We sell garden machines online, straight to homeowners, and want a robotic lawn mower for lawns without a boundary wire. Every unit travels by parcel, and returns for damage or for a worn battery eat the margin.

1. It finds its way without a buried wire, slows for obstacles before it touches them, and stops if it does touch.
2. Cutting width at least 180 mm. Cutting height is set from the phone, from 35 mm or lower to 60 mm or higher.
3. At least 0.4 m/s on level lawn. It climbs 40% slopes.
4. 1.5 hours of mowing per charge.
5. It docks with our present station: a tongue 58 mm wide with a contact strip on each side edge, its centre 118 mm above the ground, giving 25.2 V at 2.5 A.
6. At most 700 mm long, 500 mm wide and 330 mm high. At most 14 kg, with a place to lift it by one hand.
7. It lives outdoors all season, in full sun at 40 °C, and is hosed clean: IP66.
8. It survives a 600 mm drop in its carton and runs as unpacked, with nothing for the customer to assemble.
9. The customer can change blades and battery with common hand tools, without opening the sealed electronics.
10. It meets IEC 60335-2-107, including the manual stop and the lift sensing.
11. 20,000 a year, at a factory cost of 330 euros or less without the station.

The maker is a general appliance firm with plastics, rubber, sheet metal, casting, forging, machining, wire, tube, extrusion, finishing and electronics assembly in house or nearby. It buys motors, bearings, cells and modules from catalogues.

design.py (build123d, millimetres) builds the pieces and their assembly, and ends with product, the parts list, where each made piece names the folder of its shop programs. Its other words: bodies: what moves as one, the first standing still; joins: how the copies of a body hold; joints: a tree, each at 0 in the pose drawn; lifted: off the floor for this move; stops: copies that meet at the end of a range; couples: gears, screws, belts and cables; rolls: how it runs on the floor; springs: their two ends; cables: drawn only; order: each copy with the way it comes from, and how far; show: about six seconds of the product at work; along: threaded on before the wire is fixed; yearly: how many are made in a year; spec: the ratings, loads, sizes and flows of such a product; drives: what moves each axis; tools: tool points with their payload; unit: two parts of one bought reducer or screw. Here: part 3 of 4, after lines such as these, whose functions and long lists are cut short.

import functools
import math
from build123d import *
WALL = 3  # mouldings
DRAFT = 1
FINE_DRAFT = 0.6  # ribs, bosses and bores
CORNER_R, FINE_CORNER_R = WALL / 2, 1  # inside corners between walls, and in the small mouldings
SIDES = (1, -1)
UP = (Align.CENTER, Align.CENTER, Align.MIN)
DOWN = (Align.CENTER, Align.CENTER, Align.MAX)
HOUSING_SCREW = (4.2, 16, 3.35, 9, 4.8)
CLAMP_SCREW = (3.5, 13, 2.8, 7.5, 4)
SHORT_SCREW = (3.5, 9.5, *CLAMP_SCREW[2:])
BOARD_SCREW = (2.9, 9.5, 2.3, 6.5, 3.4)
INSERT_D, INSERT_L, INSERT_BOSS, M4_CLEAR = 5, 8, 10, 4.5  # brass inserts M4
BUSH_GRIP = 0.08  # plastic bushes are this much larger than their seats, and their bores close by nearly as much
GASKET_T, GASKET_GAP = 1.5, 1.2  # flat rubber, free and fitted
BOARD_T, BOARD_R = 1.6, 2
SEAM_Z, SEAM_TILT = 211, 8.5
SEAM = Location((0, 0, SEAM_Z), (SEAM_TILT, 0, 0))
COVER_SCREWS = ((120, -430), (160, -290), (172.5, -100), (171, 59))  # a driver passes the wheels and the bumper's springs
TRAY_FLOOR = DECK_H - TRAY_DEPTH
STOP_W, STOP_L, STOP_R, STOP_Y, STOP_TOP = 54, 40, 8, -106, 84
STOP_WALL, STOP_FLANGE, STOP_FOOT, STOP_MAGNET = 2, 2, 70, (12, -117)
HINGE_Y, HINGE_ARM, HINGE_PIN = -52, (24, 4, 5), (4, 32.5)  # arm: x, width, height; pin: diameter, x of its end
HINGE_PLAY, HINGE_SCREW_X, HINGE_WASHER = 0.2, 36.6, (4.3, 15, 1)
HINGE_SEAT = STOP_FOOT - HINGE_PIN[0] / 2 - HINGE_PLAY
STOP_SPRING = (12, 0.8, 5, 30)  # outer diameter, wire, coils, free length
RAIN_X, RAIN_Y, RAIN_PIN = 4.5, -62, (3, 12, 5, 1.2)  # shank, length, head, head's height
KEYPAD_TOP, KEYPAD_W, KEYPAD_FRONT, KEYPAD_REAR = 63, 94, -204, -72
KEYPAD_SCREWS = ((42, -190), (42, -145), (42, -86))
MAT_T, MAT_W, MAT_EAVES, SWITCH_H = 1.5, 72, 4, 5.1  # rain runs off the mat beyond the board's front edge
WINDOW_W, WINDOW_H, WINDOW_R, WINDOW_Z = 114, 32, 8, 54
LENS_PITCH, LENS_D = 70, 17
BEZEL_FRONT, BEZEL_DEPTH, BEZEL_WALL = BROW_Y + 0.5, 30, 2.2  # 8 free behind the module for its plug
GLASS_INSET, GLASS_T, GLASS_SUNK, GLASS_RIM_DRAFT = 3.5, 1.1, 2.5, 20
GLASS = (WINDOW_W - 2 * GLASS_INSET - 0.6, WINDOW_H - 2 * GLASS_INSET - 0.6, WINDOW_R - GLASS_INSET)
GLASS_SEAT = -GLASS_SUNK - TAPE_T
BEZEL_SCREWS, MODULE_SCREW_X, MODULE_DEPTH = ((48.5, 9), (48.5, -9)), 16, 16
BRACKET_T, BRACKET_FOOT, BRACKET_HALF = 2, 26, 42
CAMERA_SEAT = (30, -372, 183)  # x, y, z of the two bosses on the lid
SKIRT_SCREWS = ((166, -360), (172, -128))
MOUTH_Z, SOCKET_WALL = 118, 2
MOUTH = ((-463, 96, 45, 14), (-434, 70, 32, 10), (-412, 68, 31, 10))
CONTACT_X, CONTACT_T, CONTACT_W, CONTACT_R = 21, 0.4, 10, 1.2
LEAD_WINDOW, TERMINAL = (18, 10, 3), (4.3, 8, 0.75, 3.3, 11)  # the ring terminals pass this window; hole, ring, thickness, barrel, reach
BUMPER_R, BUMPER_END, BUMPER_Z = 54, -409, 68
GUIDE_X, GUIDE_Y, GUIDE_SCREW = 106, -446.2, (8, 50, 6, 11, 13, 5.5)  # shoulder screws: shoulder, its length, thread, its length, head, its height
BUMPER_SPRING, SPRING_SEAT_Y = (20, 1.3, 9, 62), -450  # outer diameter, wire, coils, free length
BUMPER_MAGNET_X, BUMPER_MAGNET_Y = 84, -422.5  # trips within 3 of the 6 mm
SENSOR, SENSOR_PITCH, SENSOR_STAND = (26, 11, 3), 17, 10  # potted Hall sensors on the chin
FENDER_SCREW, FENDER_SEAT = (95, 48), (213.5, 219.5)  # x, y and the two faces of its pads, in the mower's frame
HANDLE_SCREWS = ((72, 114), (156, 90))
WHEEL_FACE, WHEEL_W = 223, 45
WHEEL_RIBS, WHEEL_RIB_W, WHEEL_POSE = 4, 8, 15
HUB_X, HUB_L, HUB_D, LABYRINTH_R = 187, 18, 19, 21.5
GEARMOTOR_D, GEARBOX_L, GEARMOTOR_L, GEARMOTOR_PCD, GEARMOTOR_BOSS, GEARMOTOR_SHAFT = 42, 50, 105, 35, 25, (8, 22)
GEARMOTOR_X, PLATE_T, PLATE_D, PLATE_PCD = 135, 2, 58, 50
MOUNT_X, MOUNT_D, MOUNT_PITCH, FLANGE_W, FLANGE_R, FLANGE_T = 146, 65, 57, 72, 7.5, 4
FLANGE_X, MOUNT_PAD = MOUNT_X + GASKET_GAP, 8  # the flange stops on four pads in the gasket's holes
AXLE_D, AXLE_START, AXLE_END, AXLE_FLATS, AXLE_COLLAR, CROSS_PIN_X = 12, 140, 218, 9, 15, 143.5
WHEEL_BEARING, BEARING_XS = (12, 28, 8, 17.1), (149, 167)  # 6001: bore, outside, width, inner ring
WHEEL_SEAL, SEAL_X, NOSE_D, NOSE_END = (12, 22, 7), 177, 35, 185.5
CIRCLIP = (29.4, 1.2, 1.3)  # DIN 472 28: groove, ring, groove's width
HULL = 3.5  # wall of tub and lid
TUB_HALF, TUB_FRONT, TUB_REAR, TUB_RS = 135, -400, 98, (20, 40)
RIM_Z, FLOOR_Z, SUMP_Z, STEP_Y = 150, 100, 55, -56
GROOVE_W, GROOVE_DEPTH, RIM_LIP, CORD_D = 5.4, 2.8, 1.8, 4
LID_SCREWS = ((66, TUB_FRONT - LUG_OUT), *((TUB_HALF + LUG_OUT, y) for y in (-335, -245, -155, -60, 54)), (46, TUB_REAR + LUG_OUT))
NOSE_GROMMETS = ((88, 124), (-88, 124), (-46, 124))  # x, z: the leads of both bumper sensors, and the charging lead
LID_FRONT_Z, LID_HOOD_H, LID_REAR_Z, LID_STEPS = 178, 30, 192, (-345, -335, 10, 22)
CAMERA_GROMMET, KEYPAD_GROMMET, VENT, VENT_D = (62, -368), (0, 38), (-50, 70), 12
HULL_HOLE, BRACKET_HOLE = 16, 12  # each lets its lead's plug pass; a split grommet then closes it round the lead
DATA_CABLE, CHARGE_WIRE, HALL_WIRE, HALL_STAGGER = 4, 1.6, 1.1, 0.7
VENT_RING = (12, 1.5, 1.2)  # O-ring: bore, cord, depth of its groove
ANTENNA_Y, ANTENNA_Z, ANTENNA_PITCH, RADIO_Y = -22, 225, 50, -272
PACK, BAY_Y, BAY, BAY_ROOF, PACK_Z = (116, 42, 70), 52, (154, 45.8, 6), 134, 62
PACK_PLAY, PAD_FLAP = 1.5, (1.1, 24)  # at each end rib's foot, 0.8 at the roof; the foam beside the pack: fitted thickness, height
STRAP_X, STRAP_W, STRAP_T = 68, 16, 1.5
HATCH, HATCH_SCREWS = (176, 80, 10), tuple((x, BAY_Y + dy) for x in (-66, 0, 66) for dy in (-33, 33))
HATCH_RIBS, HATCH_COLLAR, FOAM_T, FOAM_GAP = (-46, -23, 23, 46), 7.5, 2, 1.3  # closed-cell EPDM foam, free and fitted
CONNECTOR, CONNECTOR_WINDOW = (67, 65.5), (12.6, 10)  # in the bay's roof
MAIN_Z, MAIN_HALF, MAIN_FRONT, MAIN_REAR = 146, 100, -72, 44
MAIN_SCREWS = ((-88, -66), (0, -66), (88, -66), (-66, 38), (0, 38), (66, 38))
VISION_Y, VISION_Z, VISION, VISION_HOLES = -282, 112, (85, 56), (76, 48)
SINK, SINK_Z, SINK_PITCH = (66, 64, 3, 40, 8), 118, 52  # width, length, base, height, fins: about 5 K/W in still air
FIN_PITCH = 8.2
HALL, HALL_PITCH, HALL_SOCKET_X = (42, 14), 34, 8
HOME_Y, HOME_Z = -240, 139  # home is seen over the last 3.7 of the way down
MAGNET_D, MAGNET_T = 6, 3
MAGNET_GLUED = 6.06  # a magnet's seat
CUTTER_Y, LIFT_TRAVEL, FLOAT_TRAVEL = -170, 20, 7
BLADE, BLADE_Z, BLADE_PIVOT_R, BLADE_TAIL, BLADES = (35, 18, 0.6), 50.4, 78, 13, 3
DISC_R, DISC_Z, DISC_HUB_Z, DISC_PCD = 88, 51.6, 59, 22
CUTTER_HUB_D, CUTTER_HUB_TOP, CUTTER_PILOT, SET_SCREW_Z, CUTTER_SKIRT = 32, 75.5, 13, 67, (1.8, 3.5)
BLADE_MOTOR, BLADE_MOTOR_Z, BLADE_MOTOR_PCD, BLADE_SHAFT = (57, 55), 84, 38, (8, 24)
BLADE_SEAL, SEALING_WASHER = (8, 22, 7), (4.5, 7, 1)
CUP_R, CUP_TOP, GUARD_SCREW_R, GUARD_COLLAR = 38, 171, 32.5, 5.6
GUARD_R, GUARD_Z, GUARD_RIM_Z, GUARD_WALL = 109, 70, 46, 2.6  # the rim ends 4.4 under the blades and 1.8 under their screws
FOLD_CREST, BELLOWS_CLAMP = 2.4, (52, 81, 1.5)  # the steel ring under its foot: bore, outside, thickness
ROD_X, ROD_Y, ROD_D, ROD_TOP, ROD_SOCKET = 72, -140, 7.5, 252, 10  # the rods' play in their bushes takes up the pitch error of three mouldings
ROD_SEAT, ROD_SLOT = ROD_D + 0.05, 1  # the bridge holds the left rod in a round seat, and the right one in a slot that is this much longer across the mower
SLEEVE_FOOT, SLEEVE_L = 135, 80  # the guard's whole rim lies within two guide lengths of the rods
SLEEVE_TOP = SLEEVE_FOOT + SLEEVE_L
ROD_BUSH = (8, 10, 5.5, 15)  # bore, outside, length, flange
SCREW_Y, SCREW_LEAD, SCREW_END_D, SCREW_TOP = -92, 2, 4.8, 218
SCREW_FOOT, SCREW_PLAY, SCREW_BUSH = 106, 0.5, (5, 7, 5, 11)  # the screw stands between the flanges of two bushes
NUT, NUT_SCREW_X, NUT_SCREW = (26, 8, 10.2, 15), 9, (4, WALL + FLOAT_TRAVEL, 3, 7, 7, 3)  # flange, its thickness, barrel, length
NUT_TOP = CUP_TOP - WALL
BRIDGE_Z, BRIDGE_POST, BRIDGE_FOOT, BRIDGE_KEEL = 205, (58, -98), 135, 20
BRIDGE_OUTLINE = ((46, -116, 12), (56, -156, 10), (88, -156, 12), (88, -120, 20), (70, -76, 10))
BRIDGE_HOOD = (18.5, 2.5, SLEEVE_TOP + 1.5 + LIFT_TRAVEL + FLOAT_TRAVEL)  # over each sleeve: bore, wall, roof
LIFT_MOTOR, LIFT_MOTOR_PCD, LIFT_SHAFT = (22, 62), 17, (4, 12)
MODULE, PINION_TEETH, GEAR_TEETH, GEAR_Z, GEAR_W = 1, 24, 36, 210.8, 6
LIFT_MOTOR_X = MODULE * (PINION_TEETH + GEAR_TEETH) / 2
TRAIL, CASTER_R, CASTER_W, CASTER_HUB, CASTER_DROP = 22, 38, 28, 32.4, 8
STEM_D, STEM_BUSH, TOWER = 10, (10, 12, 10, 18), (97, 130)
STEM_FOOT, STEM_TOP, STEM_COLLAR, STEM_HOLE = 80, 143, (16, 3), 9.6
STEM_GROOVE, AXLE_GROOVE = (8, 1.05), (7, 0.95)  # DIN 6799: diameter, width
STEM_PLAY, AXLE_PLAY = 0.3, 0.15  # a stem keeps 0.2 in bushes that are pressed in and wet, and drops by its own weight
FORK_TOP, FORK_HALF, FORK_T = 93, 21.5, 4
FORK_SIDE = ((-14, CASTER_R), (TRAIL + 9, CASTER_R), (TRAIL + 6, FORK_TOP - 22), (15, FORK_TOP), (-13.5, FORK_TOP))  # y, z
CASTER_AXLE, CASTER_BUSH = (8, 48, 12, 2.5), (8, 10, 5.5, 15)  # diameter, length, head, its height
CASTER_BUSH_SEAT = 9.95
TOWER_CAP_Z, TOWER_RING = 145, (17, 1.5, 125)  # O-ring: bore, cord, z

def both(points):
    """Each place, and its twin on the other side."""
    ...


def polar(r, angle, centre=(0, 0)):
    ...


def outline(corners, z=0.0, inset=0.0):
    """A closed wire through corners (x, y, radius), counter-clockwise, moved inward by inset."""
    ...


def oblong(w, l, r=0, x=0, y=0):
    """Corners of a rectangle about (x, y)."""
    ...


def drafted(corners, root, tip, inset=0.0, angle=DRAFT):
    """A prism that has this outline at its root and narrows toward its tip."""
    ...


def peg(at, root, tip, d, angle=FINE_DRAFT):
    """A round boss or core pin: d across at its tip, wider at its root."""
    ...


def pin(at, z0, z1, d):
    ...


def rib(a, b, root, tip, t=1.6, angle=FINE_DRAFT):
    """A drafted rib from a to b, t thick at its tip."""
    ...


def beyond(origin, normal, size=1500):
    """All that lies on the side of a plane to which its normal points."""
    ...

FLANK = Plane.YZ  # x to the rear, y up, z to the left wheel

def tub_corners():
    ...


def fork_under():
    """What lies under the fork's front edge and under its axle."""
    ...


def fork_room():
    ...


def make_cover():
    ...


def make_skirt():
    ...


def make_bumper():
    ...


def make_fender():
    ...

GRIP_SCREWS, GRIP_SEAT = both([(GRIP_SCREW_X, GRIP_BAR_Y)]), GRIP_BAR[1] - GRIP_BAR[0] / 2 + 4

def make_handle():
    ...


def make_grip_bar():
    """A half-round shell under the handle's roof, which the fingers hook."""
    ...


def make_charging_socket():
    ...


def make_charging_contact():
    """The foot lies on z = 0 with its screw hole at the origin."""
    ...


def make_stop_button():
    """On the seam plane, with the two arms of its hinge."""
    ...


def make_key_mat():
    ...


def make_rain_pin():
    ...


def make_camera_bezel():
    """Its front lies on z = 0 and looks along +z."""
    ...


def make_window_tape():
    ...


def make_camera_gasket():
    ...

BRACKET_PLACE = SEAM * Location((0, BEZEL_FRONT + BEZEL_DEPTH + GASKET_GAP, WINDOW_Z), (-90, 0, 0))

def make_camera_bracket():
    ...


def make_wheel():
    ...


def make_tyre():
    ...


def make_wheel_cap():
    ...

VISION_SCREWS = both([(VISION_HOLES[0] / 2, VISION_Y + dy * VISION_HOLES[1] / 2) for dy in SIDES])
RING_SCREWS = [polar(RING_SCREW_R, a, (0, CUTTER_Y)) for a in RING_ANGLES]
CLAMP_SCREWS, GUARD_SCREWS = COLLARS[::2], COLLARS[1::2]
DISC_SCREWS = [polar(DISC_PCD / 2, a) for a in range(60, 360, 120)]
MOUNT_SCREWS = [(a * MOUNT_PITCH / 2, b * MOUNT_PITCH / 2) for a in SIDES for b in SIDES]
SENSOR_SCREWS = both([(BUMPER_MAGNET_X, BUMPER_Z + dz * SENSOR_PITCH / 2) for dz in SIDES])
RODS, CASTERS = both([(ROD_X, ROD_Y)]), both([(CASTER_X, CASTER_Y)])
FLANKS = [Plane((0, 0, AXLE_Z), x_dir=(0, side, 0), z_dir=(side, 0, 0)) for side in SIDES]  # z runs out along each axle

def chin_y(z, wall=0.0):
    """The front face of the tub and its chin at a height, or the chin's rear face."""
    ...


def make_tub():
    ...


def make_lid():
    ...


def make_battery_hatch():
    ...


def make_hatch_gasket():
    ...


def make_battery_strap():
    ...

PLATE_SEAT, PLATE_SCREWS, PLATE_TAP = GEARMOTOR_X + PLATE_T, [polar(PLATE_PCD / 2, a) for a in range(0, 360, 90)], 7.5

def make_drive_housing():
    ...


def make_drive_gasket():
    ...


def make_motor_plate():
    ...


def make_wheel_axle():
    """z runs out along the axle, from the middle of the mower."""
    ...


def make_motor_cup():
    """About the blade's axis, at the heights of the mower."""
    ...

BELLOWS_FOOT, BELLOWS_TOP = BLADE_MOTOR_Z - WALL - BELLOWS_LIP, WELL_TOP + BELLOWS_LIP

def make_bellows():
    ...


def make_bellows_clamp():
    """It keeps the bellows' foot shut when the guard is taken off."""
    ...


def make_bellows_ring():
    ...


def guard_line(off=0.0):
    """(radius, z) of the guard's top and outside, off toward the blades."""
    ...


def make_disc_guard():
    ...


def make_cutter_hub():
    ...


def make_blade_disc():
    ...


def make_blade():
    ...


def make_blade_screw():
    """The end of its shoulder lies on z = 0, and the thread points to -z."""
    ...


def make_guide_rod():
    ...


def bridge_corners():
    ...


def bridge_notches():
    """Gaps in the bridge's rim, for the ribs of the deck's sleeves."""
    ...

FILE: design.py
def make_lift_bridge():
    top, legs, motor = BRIDGE_Z + WALL, both([BRIDGE_POST]), (LIFT_MOTOR_X, SCREW_Y)
    with BuildPart() as bridge:
        add(drafted(bridge_corners(), BRIDGE_Z - 4.5, top))
        add(drafted(bridge_corners(), BRIDGE_Z - 4.5, BRIDGE_Z, 2.4), mode=Mode.SUBTRACT)
        fillet(bridge.edges(Select.LAST).group_by(Axis.Z)[-1], FINE_CORNER_R)
        x, y, r = BRIDGE_OUTLINE[-1]
        add(rib((r - x, y - 1.2), (x - r, y - 1.2), BRIDGE_Z + 1, top - BRIDGE_KEEL, 1.8))  # bears the motor's stall against either stop
        add([peg(at, BRIDGE_Z + 1, BRIDGE_FOOT, 15) for at in legs])
        fillet(bridge.edges(Select.NEW), CORNER_R)
        # A hood over each sleeve of the deck holds the top of its rod
        bore, wall, roof = BRIDGE_HOOD
        add([peg(at, root, tip, d) for at in RODS for root, tip, d in ((BRIDGE_Z + 1, roof + wall, bore + 2 * wall), (roof + 1, ROD_TOP + 2.8, ROD_D + 5.5))])
        fillet(bridge.edges(Select.NEW), CORNER_R)
        add([peg(at, BRIDGE_Z, roof, bore) for at in RODS], mode=Mode.SUBTRACT)
        fillet(bridge.edges(Select.LAST).group_by(Axis.Z)[-1], FINE_CORNER_R)
        add(bridge_notches(), mode=Mode.SUBTRACT)
        add(peg((0, SCREW_Y), BRIDGE_Z + 1, top - SCREW_BUSH[2] + 1, SCREW_BUSH[1] + 5))
        add([peg((x, SCREW_Y), BRIDGE_Z + 1, CUP_TOP + FLOAT_TRAVEL + NUT_SCREW[5] + LIFT_TRAVEL, 4.5) for x in (-NUT_SCREW_X - 0.8, NUT_SCREW_X + 0.8)])  # upper stops of the nut
        holes = [peg(at, top, BRIDGE_FOOT + WALL, 10) for at in legs] + [pin(at, BRIDGE_FOOT, top, HOUSING_SCREW[4]) for at in legs]
        holes += [peg(RODS[0], roof, tip, ROD_SEAT, angle) for tip, angle in ((ROD_TOP + 0.3, 0), (roof + 1, 45))]
        holes += [pin((0, SCREW_Y), BRIDGE_Z - 5, top, SCREW_BUSH[1] - BUSH_GRIP), pin(motor, BRIDGE_Z, top, 12.1)]
        holes += [pin(polar(LIFT_MOTOR_PCD / 2, a, motor), BRIDGE_Z, top, 2.8) for a in range(45, 360, 90)]
        add(holes, mode=Mode.SUBTRACT)
        with BuildSketch(Plane.XY.offset(roof + 1)) as slot:
            with Locations(RODS[1]):
                SlotCenterToCenter(ROD_SLOT, ROD_SEAT)
        extrude(slot.sketch, amount=ROD_TOP + 0.3 - roof - 1, mode=Mode.SUBTRACT)
        extrude(slot.sketch, amount=-1, taper=-45, mode=Mode.SUBTRACT)
    return bridge.part


def gear_face(teeth, backlash=0.25):
    """Involute teeth of 20 degrees, one of them along +x."""
    pitch = MODULE * teeth / 2
    base, root, tip = pitch * math.cos(math.radians(20)), pitch - 1.25 * MODULE, pitch + MODULE
    involute = lambda r: math.degrees(math.tan(a := math.acos(min(1, base / r))) - a)
    half = lambda r: math.degrees((math.pi * MODULE / 2 - backlash / 2) / (2 * pitch)) + involute(pitch) - involute(r)
    radii, edges = [root + (tip - root) * k / 4 for k in range(5)], []
    for k in range(teeth):
        middle = 360 * k / teeth
        rise, fall = ([polar(r, middle + way * half(r)) for r in radii[::-way]] for way in (-1, 1))
        edges += [Edge.make_spline([Vector(p) for p in rise]), Edge.make_line(rise[-1], fall[0]), Edge.make_spline([Vector(p) for p in fall]),
            Edge.make_line(fall[-1], polar(root, middle + 360 / teeth - half(root)))]
    return Face(Wire(edges))


def spur_gear(teeth, bore, foot):
    """A moulded gear on a shaft with a flat; its hub reaches foot under the teeth."""
    rim = MODULE * (teeth / 2 - 3.6)
    with BuildPart() as gear:
        with BuildSketch():
            add(gear_face(teeth))
        extrude(amount=GEAR_W)
        add([peg((0, 0), z, GEAR_W / 2 + way * 1.2, 2 * rim, 2) for z, way in ((0, -1), (GEAR_W, 1))], mode=Mode.SUBTRACT)
        add([peg((0, 0), GEAR_W / 2, tip, bore + 4.4) for tip in (-foot, GEAR_W)])
        add(pin((0, 0), -foot, GEAR_W, bore - 0.08) - beyond((bore / 2 - 0.52, 0, 0), (1, 0, 0)), mode=Mode.SUBTRACT)
    return gear.part


def make_lift_gear():
    return spur_gear(GEAR_TEETH, SCREW_END_D, 1.5)


def make_lift_pinion():
    return spur_gear(PINION_TEETH, LIFT_SHAFT[0], 1.5)


def caster_fork_blank():
    """As moulded; about the stem, at the heights of the mower; the wheel trails toward +y."""
    with BuildPart() as fork:
        with BuildSketch(FLANK):
            Polygon(*FORK_SIDE, align=None)
            with Locations((TRAIL, CASTER_R)):
                Circle(9)
        extrude(amount=FORK_HALF + 1, both=True)
        add(drafted(oblong(2 * FORK_HALF, 70, 5, 0, 21), CASTER_R - 10, FORK_TOP, angle=FINE_DRAFT), mode=Mode.INTERSECT)
        add([fork_room(), fork_under()], mode=Mode.SUBTRACT)
        add(peg((0, 0), FORK_TOP - 1, STEM_FOOT - 2, STEM_D + 7))
        add([rib((-FORK_HALF + 2.5, 0), (FORK_HALF - 2.5, 0), FORK_TOP - 1, STEM_FOOT, 2), rib((0, -12), (0, 0), FORK_TOP - 1, STEM_FOOT, 2)])
        add([peg((0, 0), FORK_TOP, STEM_FOOT - 2, STEM_D - 1), FLANK * pin((TRAIL, CASTER_R), -30, 30, CASTER_AXLE[0] + 0.1)], mode=Mode.SUBTRACT)
    return fork.part


def make_caster_fork():
    with BuildPart() as fork:
        add(caster_fork_blank())
        with Locations((0, 0, FORK_TOP)):
            Hole(STEM_HOLE / 2, FORK_TOP - STEM_FOOT + 3)
    return fork.part


def caster_wheel_blank():
    half, inner = CASTER_W / 2, CASTER_R - WALL
    with BuildPart() as wheel:
        with BuildSketch(Plane.XZ):
            with BuildLine():
                ThreePointArc((CASTER_R - 3, -half), (CASTER_R, 0), (CASTER_R - 3, half))  # a crowned tread
                Polyline((CASTER_R - 3, half), (inner - 2, half), (inner - 2.3, 1.5), (8.3, 1.5), (8, CASTER_HUB / 2), (0, CASTER_HUB / 2),
                    (0, -CASTER_HUB / 2), (8, -CASTER_HUB / 2), (8.3, -1.5), (inner - 2.3, -1.5), (inner - 2, -half), (CASTER_R - 3, -half))
            make_face()
        revolve(axis=Axis.Z)
        add([rib(polar(7, a), polar(inner - 1, a), 0, way * (half - 2)) for a in range(0, 360, 60) for way in SIDES])
        add([peg((0, 0), way * CASTER_HUB / 2, 0, CASTER_AXLE[0] + 0.8, DRAFT) for way in SIDES], mode=Mode.SUBTRACT)
    return wheel.part


def make_caster_wheel():
    with BuildPart() as wheel:
        add(caster_wheel_blank())
        Hole(CASTER_BUSH_SEAT / 2)
    return wheel.part


STEM_CLIP_Z = TOWER[1] + 1 + CASTER_DROP
AXLE_CLIP = 2 * FORK_HALF + 0.3


def make_caster_stem():
    """At the heights of the mower. Its foot is knurled, and its top holds the lift sensor's magnet."""
    r, collar, (groove, width) = STEM_D / 2 - STEM_PLAY / 2, FORK_TOP + STEM_COLLAR[1], STEM_GROOVE
    with BuildPart() as stem:
        with BuildSketch(Plane.XZ):
            Polygon((0, STEM_FOOT), (r - 0.6, STEM_FOOT), (r, STEM_FOOT + 0.6), (r, FORK_TOP), (STEM_COLLAR[0] / 2, FORK_TOP), (STEM_COLLAR[0] / 2, collar),
                (r, collar), (r, STEM_CLIP_Z), (groove / 2, STEM_CLIP_Z), (groove / 2, STEM_CLIP_Z + width), (r, STEM_CLIP_Z + width),
                    (r, STEM_TOP - 0.5), (r - 0.5, STEM_TOP), (MAGNET_GLUED / 2, STEM_TOP), (MAGNET_GLUED / 2, STEM_TOP - MAGNET_T), (0, STEM_TOP - MAGNET_T),
                    align=None)
        revolve(axis=Axis.Z)
    return stem.part


def make_caster_axle():
    d, length, head, height = CASTER_AXLE
    r, (groove, width) = d / 2 - AXLE_PLAY / 2, AXLE_GROOVE
    with BuildPart() as axle:
        with BuildSketch(Plane.XZ):
            Polygon((0, -length), (r - 0.6, -length), (r, 0.6 - length), (r, -AXLE_CLIP - width), (groove / 2, -AXLE_CLIP - width), (groove / 2, -AXLE_CLIP),
                (r, -AXLE_CLIP), (r, 0), (head / 2, 0), (head / 2, height - 0.5), (head / 2 - 0.5, height), (0, height), align=None)
        revolve(axis=Axis.Z)
    return axle.part


def make_tower_cap():
    bore = TOWER_RING[0] + 1.6 * TOWER_RING[1]
    with BuildPart() as cap:
        with BuildSketch(Plane.XY.offset(TOWER_CAP_Z)):
            Circle(bore / 2 + 3.4)
            RectangleRounded(*HALL, 4)
        extrude(amount=2)
        add(peg((0, 0), TOWER_CAP_Z + 1, TOWER_RING[2] - 3, bore + 3.6))
        add(peg((0, 0), TOWER_RING[2] - 3, TOWER_CAP_Z, bore - 0.4), mode=Mode.SUBTRACT)
        fillet([edge for edge in cap.edges().group_by(Axis.Z)[2] if edge.is_closed], FINE_CORNER_R)
        with Locations(*both([(HALL_PITCH / 2, 0, TOWER_CAP_Z + 2)])):
            Hole(BOARD_SCREW[4] / 2, 2)
    return cap.part


def sink_section():
    """(y, z) round the heat sink's profile, whose fins run across the mower."""
    _, width, base, height, fins = SINK
    points = [(width / 2, base), (width / 2, 0), (-width / 2, 0), (-width / 2, base)]
    for k in range(fins):
        y = (k - (fins - 1) / 2) * FIN_PITCH + math.copysign(1, k - (fins - 1) / 2)
        points += [(y - 0.9, base), (y - 0.55, height), (y + 0.55, height), (y + 0.9, base)]
    return points[::-1]


def make_heat_sink():
    with BuildPart() as sink:
        with BuildSketch(FLANK):
            Polygon(*sink_section(), align=None)
        extrude(amount=SINK[0] / 2, both=True)
        with Locations(*both([(SINK_PITCH / 2, 0, SINK[2])])):
            Hole(1.7, SINK[2])
    return sink.part


def bare_board(w, l, holes):
    with BuildPart() as board:
        with BuildSketch():
            RectangleRounded(w, l, BOARD_R)
            with Locations(*holes):
                Circle(1.6, mode=Mode.SUBTRACT)
        extrude(amount=BOARD_T)
    return board.part


MAIN_Y, KEYPAD_Y = (MAIN_FRONT + MAIN_REAR) / 2, (KEYPAD_FRONT + KEYPAD_REAR) / 2


def make_control_board():
    return bare_board(2 * MAIN_HALF, MAIN_REAR - MAIN_FRONT, [(x, y - MAIN_Y) for x, y in MAIN_SCREWS])


def make_keypad_board():
    return bare_board(KEYPAD_W, KEYPAD_REAR - KEYPAD_FRONT, [(x, y - KEYPAD_Y) for x, y in both(KEYPAD_SCREWS)])


def make_hall_board():
    return bare_board(*HALL, both([(HALL_PITCH / 2, 0)]))


def coil(spring, fitted):
    with BuildPart() as tube:
        Cylinder(spring[0] / 2, fitted, align=UP)
        Cylinder(spring[0] / 2 - spring[1], fitted, align=UP, mode=Mode.SUBTRACT)
    return tube.part


BUMPER_SPRING_FOOT = chin_y(BUMPER_Z + BUMPER_SPRING[0] / 2)
BUMPER_SPRING_L, STOP_SPRING_L = BUMPER_SPRING_FOOT - SPRING_SEAT_Y, STOP_TOP - STOP_WALL - KEYPAD_TOP - MAT_T


def make_bumper_spring():
    return coil(BUMPER_SPRING, BUMPER_SPRING_L)


def make_stop_spring():
    return coil(STOP_SPRING, STOP_SPRING_L)


# Bought parts, to their catalogue sizes


def turned(*points):
    """A round part from its half section (radius, z)."""
    with BuildPart() as part:
        with BuildSketch(Plane.XZ):
            Polygon(*points, align=None)
        revolve(axis=Axis.Z)
    return part.part


def ring(bore, outside, z0, z1):
    return turned((bore / 2, z0), (outside / 2, z0), (outside / 2, z1), (bore / 2, z1))


@functools.cache
def pan_screw(d, length, head, height, point=0.0):
    """A pan head screw with a cross recess; thread-forming screws have a point."""
    tip = [(0.1 * d, -length), (d / 2, point - length)] if point else [(0.39 * d, -length), (d / 2, 0.12 * d - length)]
    with BuildPart() as screw:
        add(turned((0, -length), *tip, (d / 2, 0), (head / 2, 0), (head / 2, height * 0.5), (head * 0.31, height), (0, height)))
        with BuildSketch(Plane.XY.offset(height)):
            Rectangle(d, d / 4)
            Rectangle(d / 4, d)
        extrude(amount=-height * 0.6, mode=Mode.SUBTRACT)
    return screw.part


def tapping_screw(size):
    return pan_screw(size[0], size[1], round(1.9 * size[0], 1), round(0.83 * size[0], 2), 0.8 * size[0])


def machine_screw(d, length):
    return pan_screw(d, length, *{2.5: (5, 2.1), 3: (5.6, 2.4), 4: (8, 3.1)}[d])


def shoulder_screw(shoulder, length, thread, reach, head, height):
    """The end of its shoulder lies on z = 0."""
    with BuildPart() as screw:
        add(turned((0, -reach), (thread / 2 - 0.4, -reach), (thread / 2, 0.4 - reach), (thread / 2, 0), (shoulder / 2, 0), (shoulder / 2, length),
            (head / 2, length), (head / 2, length + height - 0.4), (head / 2 - 0.4, length + height), (0, length + height)))
        with BuildSketch(Plane.XY.offset(length + height)):
            RegularPolygon(shoulder / 4, 6, major_radius=False)
        extrude(amount=-height * 0.55, mode=Mode.SUBTRACT)
    return screw.part


def make_set_screw():
    with BuildPart() as screw:
        add(turned((0, -10), (1.55, -10), (2, -9.5), (2, 0), (0, 0)))
        with BuildSketch():
            RegularPolygon(1, 6, major_radius=False)
        extrude(amount=-2, mode=Mode.SUBTRACT)
    return screw.part


def hex_nut(bore, across, height, collar=0.0):
    with BuildPart() as nut:
        with BuildSketch():
            RegularPolygon(across / 2, 6, major_radius=False)
        extrude(amount=height)
        if collar:
            add(Solid.make_cone(across * 0.47, across * 0.4, collar, Plane((0, 0, height))))
        Cylinder(bore / 2, 40, mode=Mode.SUBTRACT)
    return nut.part


def e_clip(groove, outside, t):
    with BuildPart() as clip:
        with BuildSketch():
            Circle(outside / 2)
            Circle(groove / 2, mode=Mode.SUBTRACT)
            Rectangle(outside, 0.82 * groove, align=(Align.MIN, Align.CENTER), mode=Mode.SUBTRACT)
        extrude(amount=t)
    return clip.part


def make_circlip():
    with BuildPart() as clip:
        with BuildSketch():
            Circle(CIRCLIP[0] / 2)
            with Locations((0, -0.6)):
                Circle(CIRCLIP[0] / 2 - 2.3, mode=Mode.SUBTRACT)
            with Locations(*both([(4.7, -11)])):
                Circle(2.2)
                Circle(1, mode=Mode.SUBTRACT)
            Rectangle(5.4, CIRCLIP[0], align=(Align.CENTER, Align.MAX), mode=Mode.SUBTRACT)
        extrude(amount=CIRCLIP[1])
    return clip.part


def bearing_rings(bore, outside, width, inner):
    return ring(bore, inner, 0, width), ring(inner + 0.2, outside, 0, width)


def flanged_bush(bore, outside, length, flange):
    """The flange stands on z = 0."""
    return turned((bore / 2, 1 - length), (outside / 2 - 0.4, 1 - length), (outside / 2, 1.7 - length), (outside / 2, 0), (flange / 2, 0), (flange / 2, 1),
        (bore / 2, 1))


def shaft_seal(d, outside, w):
    r, h = d / 2, (outside - d) / 2
    case = [(0.93, 0), (1, 0.1), (1, 0.9), (0.93, 1), (0.76, 1), (0.72, 0.95), (0.72, 0.28)]
    lip = [(0.3, 0.28), (0.25, 0.42), (0.3, 0.56), (0.36, 0.8), (0.3, 0.95), (0.23, 0.95), (0, 0.72), (0.2, 0.28), (0, 0.1), (0, 0.04), (0.22, 0)]
    return turned(*[(r + a * h, b * w) for a, b in case], *[(r + a * w, b * w) for a, b in lip])


def grommet(across, panel):
    """It lies in a hole of a panel between z = -panel and 0, and grips one cable; its slit is squeezed shut."""
    hole = across / 2
    waist = hole + 0.55  # free; the panel squeezes it
    return turned((DATA_CABLE / 2, -panel - 2), (hole - 0.4, -panel - 2), (hole + 1.2, -panel - 0.6), (hole + 1.2, -panel), (waist, -panel), (waist, 0),
        (hole + 2, 0), (hole + 1, 2), (DATA_CABLE / 2, 2))


def make_bumper_sensor():
    with BuildPart() as sensor:
        with BuildSketch():
            RectangleRounded(*SENSOR[:2], 2)
            with GridLocations(SENSOR_PITCH, 0, 2, 1):
                Circle(1.6, mode=Mode.SUBTRACT)
        extrude(amount=SENSOR[2])
    return sensor.part


def make_charge_terminal():
    """The ring lies on z = 0, and the wire leaves along +x."""
    hole, across, t, barrel, reach = TERMINAL
    with BuildPart() as terminal:
        with BuildSketch():
            Circle(across / 2)
            Rectangle(reach - 4, barrel - 0.5, align=(Align.MIN, Align.CENTER))
            Circle(hole / 2, mode=Mode.SUBTRACT)
        extrude(amount=t)
        with BuildSketch(FLANK.offset(reach)):
            with Locations((0, barrel / 2 + 0.05)):
                Circle(barrel / 2)
                Circle(CHARGE_WIRE / 2, mode=Mode.SUBTRACT)
        extrude(amount=-4.8)
    return terminal.part


def make_magnet():
    return turned((0, 0), (MAGNET_D / 2, 0), (MAGNET_D / 2, MAGNET_T), (0, MAGNET_T))


def o_ring(bore, cord):
    return Solid.make_torus((bore + cord) / 2, cord / 2)


def make_lid_seal():
    path = outline(tub_corners(), 0, -GROOVE_W / 2)
    with BuildPart() as cord:
        with BuildSketch(Plane(path @ 0, z_dir=path % 0)):
            Circle(CORD_D / 2)
        sweep(path=path)
    return cord.part


def make_vent():
    with BuildPart() as vent:
        with BuildSketch():
            RegularPolygon(8.5, 6, major_radius=False)
        extrude(amount=4)
        add([turned((0, 4), (8, 4), (7, 7), (0, 7)), ring(6, VENT_D, -10, 0)])
        add(ring(VENT_RING[0], VENT_RING[0] + 4, 0, VENT_RING[2]), mode=Mode.SUBTRACT)
    return vent.part


def gear_motor_case(d, gearbox, length, boss, boss_h, pcd, thread, deep, shaft):
    """The gearbox's face lies on z = 0; motor and sensor cap run down to -z."""
    r = d / 2
    with BuildPart() as case:
        add(turned((0, -length), (r - 2, -length), (r - 1, 1 - length), (r - 1, 8 - length), (r - 0.1, 8 - length), (r - 0.1, -gearbox - 1),
            (r - 0.6, -gearbox - 1), (r - 0.6, -gearbox), (r, -gearbox), (r, -0.4), (r - 0.4, 0), (boss / 2, 0), (boss / 2, boss_h), (0, boss_h)))
        with PolarLocations(pcd / 2, 4, 45):
            Cylinder(thread / 2, deep, align=DOWN, mode=Mode.SUBTRACT)
        Cylinder(shaft / 2 + 0.1, 2 * deep, mode=Mode.SUBTRACT)
    return case.part


def flat_shaft(d, length, inside, flat, land=0.0):
    """land stays round at its end, so that a hub whose set screw slackens cannot drop off."""
    with BuildPart() as shaft:
        add(turned((0, -inside), (d / 2, -inside), (d / 2, length - 0.3), (d / 2 - 0.3, length), (0, length)))
        with Locations((d - 0.5, 0, length - land)):
            Box(d, d, flat, align=DOWN, mode=Mode.SUBTRACT)
    return shaft.part


def make_gear_motor():
    return gear_motor_case(GEARMOTOR_D, GEARBOX_L, GEARMOTOR_L, GEARMOTOR_BOSS, 2.5, GEARMOTOR_PCD, 4, 8, GEARMOTOR_SHAFT[0])


def make_gear_motor_shaft():
    d, length = GEARMOTOR_SHAFT
    with BuildPart() as shaft:
        add(turned((0, -8), (d / 2, -8), (d / 2, length - 0.4), (d / 2 - 0.4, length), (0, length)))
        with Locations((0, 0, CROSS_PIN_X - GEARMOTOR_X)):
            Cylinder(1.5, AXLE_D + 1, rotation=(0, 90, 0))  # the cross pin
    return shaft.part


def make_blade_motor():
    return gear_motor_case(BLADE_MOTOR[0], 12, BLADE_MOTOR[1], 25, 2, BLADE_MOTOR_PCD, 4, 8, BLADE_SHAFT[0])


def make_lift_motor():
    return gear_motor_case(LIFT_MOTOR[0], 22, LIFT_MOTOR[1], 12, 2, LIFT_MOTOR_PCD, 2.5, 4, LIFT_SHAFT[0])


SCREW_THREAD = (SCREW_FOOT + SCREW_BUSH[2], BRIDGE_Z + WALL - SCREW_BUSH[2] - SCREW_PLAY)


def make_lead_screw():
    (low, high), r = SCREW_THREAD, SCREW_END_D / 2
    with BuildPart() as screw:
        add(turned((0, SCREW_FOOT), (r - 0.3, SCREW_FOOT), (r - 0.02, SCREW_FOOT + 0.3), (r - 0.02, low), (4, low), (4, high), (r - 0.02, high),
            (r - 0.02, GEAR_Z - 1.5), (r, GEAR_Z - 1.5), (r, SCREW_TOP - 0.3), (r - 0.3, SCREW_TOP), (0, SCREW_TOP)))
        with Locations((SCREW_END_D - 0.5, 0, GEAR_Z - 1.5)):
            Box(SCREW_END_D, SCREW_END_D, 12, align=UP, mode=Mode.SUBTRACT)  # flat for the gear
    return screw.part


def make_lead_nut():
    flange, t, barrel, length = NUT
    with BuildPart() as nut:
        with BuildSketch():
            RectangleRounded(flange, barrel + 4, 5)
        extrude(amount=-t)
        Cylinder(barrel / 2, length, align=DOWN)
        Hole(4.05)
        with Locations(*both([(NUT_SCREW_X, 0)])):
            Hole(NUT_SCREW[2] / 2)
    return nut.part


def make_battery():
    """Two rows of six cells in a shrink sleeve, with the protection board along one side."""
    w, l, h = PACK
    with BuildPart() as pack:
        with BuildSketch():
            RectangleRounded(w, l, 10)
        extrude(amount=h)
    return pack.part


def make_battery_connector():
    """The socket snaps up into the bay's roof, whose underside lies on z = 0; the pack's plug is drawn as one with it"""
    w, l = (size - 0.4 for size in CONNECTOR_WINDOW)
    with BuildPart() as connector:
        with Locations((0, 0, -22)):
            Box(l, l, 34, align=UP)
        Box(w + 2, l, 1.5, align=DOWN)
        Box(w, l, WALL - 1, align=UP)
        for side in SIDES:
            with BuildSketch(Plane.XZ):
                ear = ((l / 2, 12), (l / 2, 11), (w / 2 - 0.7, 11), (w / 2 - 0.1, WALL + 0.1), (w / 2 + 0.7, WALL + 0.1), (w / 2, 12))
                Polygon(*[(side * x, z) for x, z in ear][::side], align=None)
            extrude(amount=2.5, both=True)
    return connector.part


def make_battery_pad():
    """Foam, folded over the pack: the bay's walls squeeze its two flaps."""
    with BuildPart() as pad:
        Box(PACK[0] - 26, PACK[1], 3, align=UP)
        with Locations(*((0, side * (PACK[1] + PAD_FLAP[0]) / 2, 3) for side in SIDES)):
            Box(PACK[0] - 26, *PAD_FLAP, align=DOWN)
        fillet(pad.edges().filter_by(Axis.X).group_by(Axis.Z)[-1], CORNER_R)
    return pad.part


def make_vision_computer():
    (w, l), pillar = VISION, SINK_Z - VISION_Z
    with BuildPart() as computer:
        add(bare_board(w, l, [(x, y - VISION_Y) for x, y in VISION_SCREWS]))
        with Locations((0, 0, BOARD_T)):
            Box(20, 20, pillar - BOARD_T, align=UP)  # processor with its thermal pad
            with Locations((0, 17), (0, -17)):
                Box(15, 10, 1.2, align=UP)  # memory
            with Locations(*both([(w / 2 - 4.5, 8), (w / 2 - 4.5, -8)])):
                Box(6, 12, 6, align=UP)  # sockets
            with Locations(*both([(SINK_PITCH / 2, 0)])):
                Cylinder(2.8, pillar - BOARD_T, align=UP)
                Cylinder(1.5, 20, mode=Mode.SUBTRACT)
    return computer.part


def make_stereo_module():
    """The face of its board lies on z = 0."""
    with BuildPart() as module:
        with BuildSketch():
            RectangleRounded(LENS_PITCH + LENS_D + 1, 20, 2)
            with Locations(*both([(MODULE_SCREW_X, 0)])):
                Circle(1.6, mode=Mode.SUBTRACT)
        extrude(amount=-BOARD_T)
        with Locations((0, 0, -BOARD_T)):
            Box(12, 6, 3, align=DOWN)  # socket
    return module.part


LENS_L = MODULE_DEPTH - GLASS_SUNK - 0.6


def make_lens_barrel():
    r = LENS_D / 2
    return turned((0, 0), (r, 0), (r, LENS_L), (r - 1.5, LENS_L), (4.2, LENS_L - 2), (0, LENS_L - 2))


def make_lens():
    with BuildPart() as lens:
        with Locations((0, 0, -4)):
            Sphere(5.7)
        split(bisect_by=Plane.XY)
    return lens.part


def make_camera_window():
    with BuildPart() as window:
        with BuildSketch():
            RectangleRounded(*GLASS)
        extrude(amount=GLASS_T)
    return window.part


def make_satellite_antenna():
    with BuildPart() as antenna:
        add(bare_board(ANTENNA_PITCH + 10, 44, both([(ANTENNA_PITCH / 2, 0)])))
        with Locations((0, 0, BOARD_T)):
            Box(35, 35, 6, align=UP)  # ceramic patch
        Box(24, 24, 2.5, align=DOWN)  # amplifier's shield
    return antenna.part


def make_radio_antenna():
    with BuildPart() as antenna:
        Box(90, 20, 0.4, align=DOWN)
    return antenna.part


# Places
def at(x, y, z, turn=0):
    return Location((x, y, z), (0, 0, turn))


def under(x, y, z):
    """For what is put in from below."""
    return Location((x, y, z), (180, 0, 0))


def ahead(x, y, z, turn=0):
    """For what is put in from the front."""
    return Location((x, y, z), (90, 0, turn))


def behind(x, y, z):
    return Location((x, y, z), (-90, 0, 0))


DRIVES = [flank.location for flank in FLANKS]
WHEELS = [drive * at(0, 0, 0, WHEEL_POSE) for drive in DRIVES]
CUTTER = at(0, CUTTER_Y, 0)
PIVOTS = [CUTTER * at(0, 0, 0, 360 * k / BLADES) * at(BLADE_PIVOT_R, 0, 0) for k in range(BLADES)]
MOTOR_SEATS = [CUTTER * under(*polar(BLADE_MOTOR_PCD / 2, a), BLADE_MOTOR_Z - WALL) for a in range(0, 360, 90)]
CASTER_AXLES = [Location((x, y + TRAIL, CASTER_R), (0, 90, 0)) for x, y in CASTERS]
CAMERA = SEAM * ahead(0, BEZEL_FRONT, WINDOW_Z)
LENSES = [CAMERA * at(x, 0, -MODULE_DEPTH) for x, _ in both([(LENS_PITCH / 2, 0)])]
PINION = at(LIFT_MOTOR_X, SCREW_Y, 0, 180 / PINION_TEETH)
CONTACT_Y = MOUTH[2][0] - WALL
SENSORS = [ahead(x, TUB_FRONT - SENSOR_STAND, z, 90) for x, z in both([(BUMPER_MAGNET_X, BUMPER_Z)])]
HINGE_SEATS = [SEAM * under(x, y, HINGE_SEAT) for x, y in both([(HINGE_SCREW_X, HINGE_Y)])]
HALL_BOARDS = [*(at(x, y, TOWER_CAP_Z + 2, 180 * (x < 0)) for x, y in CASTERS), at(0, HOME_Y, HOME_Z, 180)]
HATCH_UNDER = SUMP_Z - FOAM_GAP - WALL
GUARD_UNDER = guard_line(GUARD_WALL)[0][1]

# Sockets on the control board: x and y in the mower's frame
SOCKETS = {"battery": (36, 35), "pack sensor": (18, 37), "keypad": (-30, 37), "charge": (-84, 35), "left drive": (93, 4), "left drive sensor": (94, -19),
    "right drive": (-93, 4), "right drive sensor": (-94, -19),
           "left bumper": (94, -46), "left caster": (94, -33), "right bumper": (-94, -46), "right caster": (-94, -33), "home": (-72, -66),
           "blade sensor": (-52, -66), "blade": (-26, -65), "lift": (44, -64), "vision": (68, -66)}


if __name__ == "__main__":
    housing_screw, clamp_screw, short_screw, board_screw = (tapping_screw(size) for size in (HOUSING_SCREW, CLAMP_SCREW, SHORT_SCREW, BOARD_SCREW))
    insert, magnet, hall_board = ring(4, INSERT_D, -INSERT_L, 0), make_magnet(), make_hall_board()
    wheel_inner, wheel_outer = bearing_rings(*WHEEL_BEARING)
    stem_bush, rod_bush, caster_bush, screw_bush = (flanged_bush(*size) for size in (STEM_BUSH, ROD_BUSH, CASTER_BUSH, SCREW_BUSH))
    copies_of = lambda piece, places: [place * piece for place in places]
    assembly = Compound(children=[
        Location() * make_tub(),  # Tub-1
        at(0, 0, RIM_Z - GROOVE_DEPTH / 2) * make_lid_seal(),  # Lid seal-1
        Location() * make_lid(),  # Lid-1
        *copies_of(housing_screw, [at(x, y, RIM_Z + WALL) for x, y in both(LID_SCREWS)]),  # Lid screw
        *copies_of(grommet(HULL_HOLE, HULL), [ahead(x, chin_y(z), z) for x, z in NOSE_GROMMETS]),  # Nose grommet
        *copies_of(grommet(HULL_HOLE, HULL), [at(*CAMERA_GROMMET, LID_FRONT_Z), at(*KEYPAD_GROMMET, LID_REAR_Z)]),  # Lid grommet
        at(*VENT, LID_REAR_Z) * make_vent(),  # Vent-1
        at(*VENT, LID_REAR_Z + VENT_RING[2] / 2) * o_ring(*VENT_RING[:2]),  # Vent ring-1
        under(*VENT, LID_REAR_Z - HULL) * hex_nut(VENT_D, 17, 5),  # Vent nut-1
        # Skin
        Location() * make_skirt(),  # Skirt-1
        *copies_of(housing_screw, [under(x, y, RIM_Z - 4) for x, y in both(SKIRT_SCREWS)]),  # Skirt screw
        SEAM * make_fender(),  # Fender-1
        *copies_of(housing_screw, [at(x, y, FENDER_SEAT[1]) for x, y in both([FENDER_SCREW])]),  # Fender screw
        SEAM * make_cover(),  # Cover-1
        *copies_of(housing_screw, [SEAM * under(x, y, -WALL) for x, y in both(COVER_SCREWS)]),  # Cover screw
        SEAM * make_handle(),  # Handle-1
        *copies_of(housing_screw, [SEAM * under(x, y, -WALL) for x, y in both(HANDLE_SCREWS)]),  # Handle screw
        SEAM * make_grip_bar(),  # Grip bar-1
        *copies_of(clamp_screw, [SEAM * under(x, y, GRIP_SEAT) for x, y in GRIP_SCREWS]),  # Grip screw
        # Keypad
        SEAM * make_stop_button(),  # Stop button-1
        *copies_of(magnet, [SEAM * at(x, y, STOP_FOOT) for x, y in both([STOP_MAGNET])]),  # Stop magnet
        *copies_of(ring(*HINGE_WASHER[:2], 0, HINGE_WASHER[2]), HINGE_SEATS),  # Hinge washer
        *copies_of(short_screw, [seat * at(0, 0, HINGE_WASHER[2]) for seat in HINGE_SEATS]),  # Hinge screw
        SEAM * at(0, STOP_Y, KEYPAD_TOP + MAT_T) * make_stop_spring(),  # Stop spring-1
        SEAM * make_key_mat(),  # Key mat-1
        SEAM * at(0, KEYPAD_Y, KEYPAD_TOP - BOARD_T) * make_keypad_board(),  # Keypad board-1
        *copies_of(board_screw, [SEAM * under(x, y, KEYPAD_TOP - BOARD_T) for x, y in both(KEYPAD_SCREWS)]),  # Keypad screw
        *copies_of(make_rain_pin(), [SEAM * at(x, y, TRAY_FLOOR) for x, y in both([(RAIN_X, RAIN_Y)])]),  # Rain pin
        # Camera
        CAMERA * make_camera_bezel(),  # Camera bezel-1
        CAMERA * at(0, 0, GLASS_SEAT) * make_window_tape(),  # Window tape-1
        CAMERA * at(0, 0, -GLASS_SUNK) * make_camera_window(),  # Camera window-1
        CAMERA * at(0, 0, -MODULE_DEPTH) * make_stereo_module(),  # Stereo module-1
        *copies_of(make_lens_barrel(), LENSES),  # Lens barrel
        *copies_of(make_lens(), [lens * at(0, 0, LENS_L - 2) for lens in LENSES]),  # Lens
        *copies_of(board_screw, [CAMERA * under(x, y, -MODULE_DEPTH - BOARD_T) for x, y in both([(MODULE_SCREW_X, 0)])]),  # Module screw
        CAMERA * at(0, 0, -BEZEL_DEPTH - (GASKET_T + GASKET_GAP) / 2) * make_camera_gasket(),  # Camera gasket-1
        BRACKET_PLACE * make_camera_bracket(),  # Camera bracket-1
        BRACKET_PLACE * at(0, 0, BRACKET_T) * grommet(BRACKET_HOLE, BRACKET_T),  # Camera grommet-1
        *copies_of(tapping_screw((BOARD_SCREW[0], 13)), [BRACKET_PLACE * at(x, y, BRACKET_T) for x, y in both(BEZEL_SCREWS)]),  # Bezel screw
        *copies_of(housing_screw, [at(x, y, CAMERA_SEAT[2] + BRACKET_T) for x, y in both([CAMERA_SEAT[:2]])]),  # Bracket screw

        # Charging socket and bumper
        Location() * make_charging_socket(),  # Charging socket-1
        *copies_of(make_charging_contact(), [ahead(side * CONTACT_X, CONTACT_Y, MOUTH_Z, 90 - 90 * side) for side in SIDES]),  # Charging contact
        *copies_of(make_charge_terminal(), [ahead(side * CONTACT_X, CONTACT_Y - CONTACT_T, MOUTH_Z, 90 + 90 * side) for side in SIDES]),  # Charge terminal
        *copies_of(clamp_screw, [ahead(side * CONTACT_X, CONTACT_Y - CONTACT_T - TERMINAL[2], MOUTH_Z) for side in SIDES]),  # Socket screw
        Location() * make_bumper(),  # Bumper-1
        *copies_of(ring(GUIDE_SCREW[2], GUIDE_SCREW[2] + 1, -10, 0), [behind(side * GUIDE_X, GUIDE_Y, BUMPER_Z) for side in SIDES]),  # Bumper insert
        *copies_of(magnet, [ahead(side * BUMPER_MAGNET_X, BUMPER_MAGNET_Y, BUMPER_Z) for side in SIDES]),  # Bumper magnet
        *copies_of(make_bumper_spring(), [ahead(side * GUIDE_X, BUMPER_SPRING_FOOT, BUMPER_Z) for side in SIDES]),  # Bumper spring
        *copies_of(shoulder_screw(*GUIDE_SCREW), [behind(side * GUIDE_X, GUIDE_Y, BUMPER_Z) for side in SIDES]),  # Guide screw
        *copies_of(make_bumper_sensor(), SENSORS),  # Bumper sensor
        *copies_of(board_screw, [ahead(x, TUB_FRONT - SENSOR_STAND - SENSOR[2], z) for x, z in SENSOR_SCREWS]),  # Sensor screw
        # Drive units and wheels
        *copies_of(insert, [drive * at(x, y, FLANGE_X) for drive in DRIVES for x, y in MOUNT_SCREWS]),  # Mount insert
        *copies_of(make_drive_gasket(), [drive * at(0, 0, FLANGE_X - (GASKET_T + GASKET_GAP) / 2) for drive in DRIVES]),  # Drive gasket
        *copies_of(make_drive_housing(), DRIVES),  # Drive housing
        *copies_of(machine_screw(4, 12), [drive * at(x, y, FLANGE_X + FLANGE_T) for drive in DRIVES for x, y in MOUNT_SCREWS]),  # Mount screw
        *copies_of(shaft_seal(*WHEEL_SEAL), [drive * under(0, 0, SEAL_X + WHEEL_SEAL[2]) for drive in DRIVES]),  # Axle seal
        *copies_of(wheel_outer, [drive * at(0, 0, x) for drive in DRIVES for x in BEARING_XS]),  # Axle bearing outer ring
        *copies_of(wheel_inner, [drive * at(0, 0, x) for drive in DRIVES for x in BEARING_XS]),  # Axle bearing inner ring
        *copies_of(make_circlip(), [drive * at(0, 0, BEARING_XS[0] - CIRCLIP[1]) for drive in DRIVES]),  # Circlip
        *copies_of(make_wheel_axle(), WHEELS),  # Wheel axle
        *copies_of(make_motor_plate(), [drive * at(0, 0, GEARMOTOR_X) for drive in DRIVES]),  # Motor plate
        *copies_of(make_gear_motor(), [drive * at(0, 0, GEARMOTOR_X) for drive in DRIVES]),  # Gear motor
        *copies_of(make_gear_motor_shaft(), [wheel * at(0, 0, GEARMOTOR_X) for wheel in WHEELS]),  # Gear motor shaft
        *copies_of(machine_screw(4, 8), [drive * at(*polar(GEARMOTOR_PCD / 2, a), GEARMOTOR_X + PLATE_T) for drive in DRIVES for a in range(45, 360, 90)]),  # Gear motor screw
        *copies_of(machine_screw(3, 8), [drive * under(x, y, GEARMOTOR_X) for drive in DRIVES for x, y in PLATE_SCREWS]),  # Plate screw
        *copies_of(make_wheel(), [wheel * at(0, 0, WHEEL_FACE) for wheel in WHEELS]),  # Wheel
        *copies_of(make_tyre(), [wheel * at(0, 0, WHEEL_FACE) for wheel in WHEELS]),  # Tyre
        *copies_of(ring(8.4, 16, 0, 1.6), [wheel * at(0, 0, HUB_X + HUB_L) for wheel in WHEELS]),  # Wheel washer
        *copies_of(hex_nut(8, 13, 6.8, 2.4), [wheel * at(0, 0, HUB_X + HUB_L + 1.6) for wheel in WHEELS]),  # Wheel nut
        *copies_of(make_wheel_cap(), [wheel * at(0, 0, WHEEL_FACE) for wheel in WHEELS]),  # Wheel cap
        # Cutting deck
        CUTTER * make_bellows(),  # Bellows-1
        at(0, CUTTER_Y, BELLOWS_TOP) * make_bellows_ring(),  # Bellows ring-1
        *copies_of(clamp_screw, [at(x, y, BELLOWS_TOP + WALL) for x, y in RING_SCREWS]),  # Ring screw
        CUTTER * make_motor_cup(),  # Motor cup-1
        *copies_of(rod_bush, [place for x, y in RODS for place in (at(x, y, SLEEVE_TOP), under(x, y, SLEEVE_FOOT))]),  # Rod bush
        at(0, HOME_Y, CUP_TOP - WALL - 3) * magnet,  # Home magnet-1
        at(0, CUTTER_Y, BLADE_MOTOR_Z - 2 - BLADE_SEAL[2]) * shaft_seal(*BLADE_SEAL),  # Blade seal-1
        under(0, CUTTER_Y, BLADE_MOTOR_Z) * at(0, 0, 0, 45) * make_blade_motor(),  # Blade motor-1
        under(0, CUTTER_Y, BLADE_MOTOR_Z) * flat_shaft(*BLADE_SHAFT, 8, 9.5, 3.5),  # Blade motor shaft-1
        *copies_of(ring(*SEALING_WASHER[:2], 0, SEALING_WASHER[2]), MOTOR_SEATS),  # Sealing washer
        *copies_of(machine_screw(4, 10), [seat * at(0, 0, SEALING_WASHER[2]) for seat in MOTOR_SEATS]),  # Blade motor screw
        CUTTER * under(0, 0, BELLOWS_FOOT) * make_bellows_clamp(),  # Bellows clamp-1
        *copies_of(short_screw, [CUTTER * under(x, y, BELLOWS_FOOT - BELLOWS_CLAMP[2]) for x, y in CLAMP_SCREWS]),  # Clamp screw
        CUTTER * make_disc_guard(),  # Disc guard-1
        *copies_of(clamp_screw, [CUTTER * under(x, y, GUARD_UNDER) for x, y in GUARD_SCREWS]),  # Guard screw
        CUTTER * make_cutter_hub(),  # Cutter hub-1
        Location((BLADE_SHAFT[0] / 2 - 0.5 + 10, CUTTER_Y, SET_SCREW_Z), (0, 90, 0)) * make_set_screw(),  # Set screw-1
        CUTTER * make_blade_disc(),  # Blade disc-1
        *copies_of(machine_screw(4, 10), [CUTTER * under(x, y, DISC_HUB_Z) for x, y in DISC_SCREWS]),  # Disc screw
        *copies_of(insert, [pivot * under(0, 0, DISC_Z) for pivot in PIVOTS]),  # Disc insert
        *copies_of(make_blade(), [pivot * at(0, 0, BLADE_Z) for pivot in PIVOTS]),  # Blade
        *copies_of(make_blade_screw(), [pivot * under(0, 0, DISC_Z) for pivot in PIVOTS]),  # Blade screw
        # Lift
        *copies_of(make_guide_rod(), [at(x, y, FLOOR_Z + HULL) for x, y in RODS]),  # Guide rod
        at(0, SCREW_Y, SCREW_THREAD[0] - 1) * screw_bush,  # Screw bush-1
        at(0, SCREW_Y, 0) * make_lead_screw(),  # Lead screw-1
        at(0, SCREW_Y, NUT_TOP) * make_lead_nut(),  # Lead nut-1
        *copies_of(shoulder_screw(*NUT_SCREW), [at(side * NUT_SCREW_X, SCREW_Y, NUT_TOP) for side in SIDES]),  # Float screw
        Location() * make_lift_bridge(),  # Lift bridge-1
        under(0, SCREW_Y, SCREW_THREAD[1] + SCREW_PLAY + 1) * screw_bush,  # Screw bush-2
        *copies_of(housing_screw, [at(x, y, BRIDGE_FOOT + WALL) for x, y in both([BRIDGE_POST])]),  # Bridge screw
        at(LIFT_MOTOR_X, SCREW_Y, BRIDGE_Z) * make_lift_motor(),  # Lift motor-1
        PINION * at(0, 0, BRIDGE_Z) * flat_shaft(*LIFT_SHAFT, 4, 8),  # Lift motor shaft-1
        *copies_of(machine_screw(2.5, 6), [at(*polar(LIFT_MOTOR_PCD / 2, a, (LIFT_MOTOR_X, SCREW_Y)), BRIDGE_Z + WALL) for a in range(45, 360, 90)]),  # Lift motor screw
        PINION * at(0, 0, GEAR_Z) * make_lift_pinion(),  # Lift pinion-1
        at(0, SCREW_Y, GEAR_Z) * make_lift_gear(),  # Lift gear-1
        # Casters
        *copies_of(stem_bush, [place for x, y in CASTERS for place in (at(x, y, TOWER[1]), under(x, y, TOWER[0]))]),  # Stem bush
        *copies_of(make_caster_stem(), [at(x, y, 0) for x, y in CASTERS]),  # Caster stem
        *copies_of(make_caster_fork(), [at(x, y, 0) for x, y in CASTERS]),  # Caster fork
        *copies_of(magnet, [at(x, y, STEM_TOP - MAGNET_T) for x, y in CASTERS]),  # Stem magnet
        *copies_of(e_clip(8, 16, 1), [at(x, y, STEM_CLIP_Z, 90) for x, y in CASTERS]),  # Stem clip
        *copies_of(make_caster_wheel(), CASTER_AXLES),  # Caster wheel
        *copies_of(caster_bush, [axle * place for axle in CASTER_AXLES for place in (at(0, 0, CASTER_HUB / 2), under(0, 0, -CASTER_HUB / 2))]),  # Caster bush
        *copies_of(make_caster_axle(), [axle * at(0, 0, FORK_HALF) for axle in CASTER_AXLES]),  # Caster axle
        *copies_of(e_clip(7, 14, 0.9), [axle * at(0, 0, FORK_HALF - AXLE_CLIP - 0.9, 180) for axle in CASTER_AXLES]),  # Axle clip
        *copies_of(o_ring(*TOWER_RING[:2]), [at(x, y, TOWER_RING[2]) for x, y in CASTERS]),  # Tower ring
        *copies_of(make_tower_cap(), [at(x, y, 0) for x, y in CASTERS]),  # Tower cap
        # Battery
        at(*CONNECTOR, BAY_ROOF) * make_battery_connector(),  # Battery connector-1
        at(0, BAY_Y, BAY_ROOF - 3) * make_battery_pad(),  # Battery pad-1
        at(0, BAY_Y, PACK_Z) * make_battery(),  # Battery-1
        *copies_of(insert, [*(under(x, y, PACK_Z) for x, y in both([(STRAP_X, BAY_Y)])), *(under(x, y, SUMP_Z) for x, y in HATCH_SCREWS)]),  # Bay insert
        at(0, BAY_Y, PACK_Z - STRAP_T) * make_battery_strap(),  # Battery strap-1
        *copies_of(machine_screw(4, 8), [under(x, y, PACK_Z - STRAP_T) for x, y in both([(STRAP_X, BAY_Y)])]),  # Strap screw
        at(0, BAY_Y, SUMP_Z - (FOAM_T + FOAM_GAP) / 2) * make_hatch_gasket(),  # Hatch gasket-1
        Location() * make_battery_hatch(),  # Battery hatch-1
        *copies_of(machine_screw(4, 12), [under(x, y, HATCH_UNDER) for x, y in HATCH_SCREWS]),  # Hatch screw
        # Boards and antennas
        at(0, MAIN_Y, MAIN_Z) * make_control_board(),  # Control board-1
        *copies_of(board_screw, [at(x, y, MAIN_Z + BOARD_T) for x, y in MAIN_SCREWS]),  # Control board screw
        *copies_of(hall_board, HALL_BOARDS),  # Hall board
        *copies_of(board_screw, [board * at(x, y, BOARD_T) for board in HALL_BOARDS for x, y in both([(HALL_PITCH / 2, 0)])]),  # Hall screw
        at(0, VISION_Y, VISION_Z) * make_vision_computer(),  # Vision computer-1
        *copies_of(board_screw, [at(x, y, VISION_Z + BOARD_T) for x, y in VISION_SCREWS]),  # Vision screw
        at(0, VISION_Y, SINK_Z) * make_heat_sink(),  # Heat sink-1
        *copies_of(machine_screw(3, 8), [at(x, y, SINK_Z + SINK[2]) for x, y in both([(SINK_PITCH / 2, VISION_Y)])]),  # Sink screw
        at(0, ANTENNA_Y, ANTENNA_Z - BOARD_T) * make_satellite_antenna(),  # Satellite antenna-1
        *copies_of(board_screw, [under(x, y, ANTENNA_Z - BOARD_T) for x, y in both([(ANTENNA_PITCH / 2, ANTENNA_Y)])]),  # Antenna screw
        SEAM * at(0, RADIO_Y, LID_HOOD_H - HULL) * make_radio_antenna(),  # Radio antenna-1
    ])


def copies(name, *numbers):
    """copies("Blade", 3) are Blade-1 to Blade-3; copies("Blade", 2, 3) are Blade-2 to Blade-3."""
    return [f"{name}-{k}" for k in range(numbers[0] if len(numbers) > 1 else 1, numbers[-1] + 1)]


def made(name, material, finish, **more):
    return {name: {"folder": name.lower().replace(" ", "_"), "material": material, "finish": finish, **more}}


def bought(names, what, **more):
    return {name: {"bought": what, **more} for name in names.split(", ")}


def tapped(places, d, pitch, z0, z1):
    return [{"male": False, "d": d, "pitch": pitch, "from": [x, y, z0], "to": [x, y, z1]} for x, y in places]


def put(names, way, travel, **more):
    return {"put": names.split(", ") if isinstance(names, str) else names, "from": list(way), "travel": travel, **more}


def on_seam(x, y, h):
    return list((SEAM * Location((x, y, h))).position)


def cable(d, points, finish="black rubber"):
    """Points are (x, y, z) on the frame, or (body, x, y, z)."""
    spots = [Vector(p[-3:]) for p in points]
    ways = [((spots[min(k + 1, len(spots) - 1)] - p).normalized() if k < len(spots) - 1 else Vector()) + ((p - spots[k - 1]).normalized() if k else Vector())
        for k, p in enumerate(spots)]
    return {"d": d, "finish": finish,
        "through": [[p[0] if len(p) > 3 else "frame", list(spot), list(way.normalized())] for p, spot, way in zip(points, spots, ways)]}


def hall_lead(points):
    """The three wires of a Hall board, side by side: supply, signal and ground."""
    return [cable(HALL_WIRE, [tuple(v + aside * HALL_STAGGER for v in point) for point in points], f"{colour} rubber")
        for aside, colour in ((-1, "red"), (0, "white"), (1, "black"))]


def plug(name, rise=12):
    """The last two points of a cable that comes down into a socket of the control board."""
    return [(*SOCKETS[name], MAIN_Z + BOARD_T + rise), (*SOCKETS[name], MAIN_Z + BOARD_T)]


ABOVE, BELOW, FRONT, BACK = (0, 0, 1), (0, 0, -1), (0, -1, 0), (0, 1, 0)
TILT = math.radians(SEAM_TILT)
DECK_UP, DECK_DOWN = (0, -math.sin(TILT), math.cos(TILT)), (0, math.sin(TILT), -math.cos(TILT))
DECK_FRONT, DECK_BACK = (0, -math.cos(TILT), -math.sin(TILT)), (0, math.cos(TILT), math.sin(TILT))
DARK, BLACK, STAINLESS = "#38383a plastic", "#232325 plastic", {"material": "stainless steel 304", "finish": "stainless steel"}
SIDE_NAMES = (("left", 1, 1), ("right", 2, -1))  # name, number of the copies, side
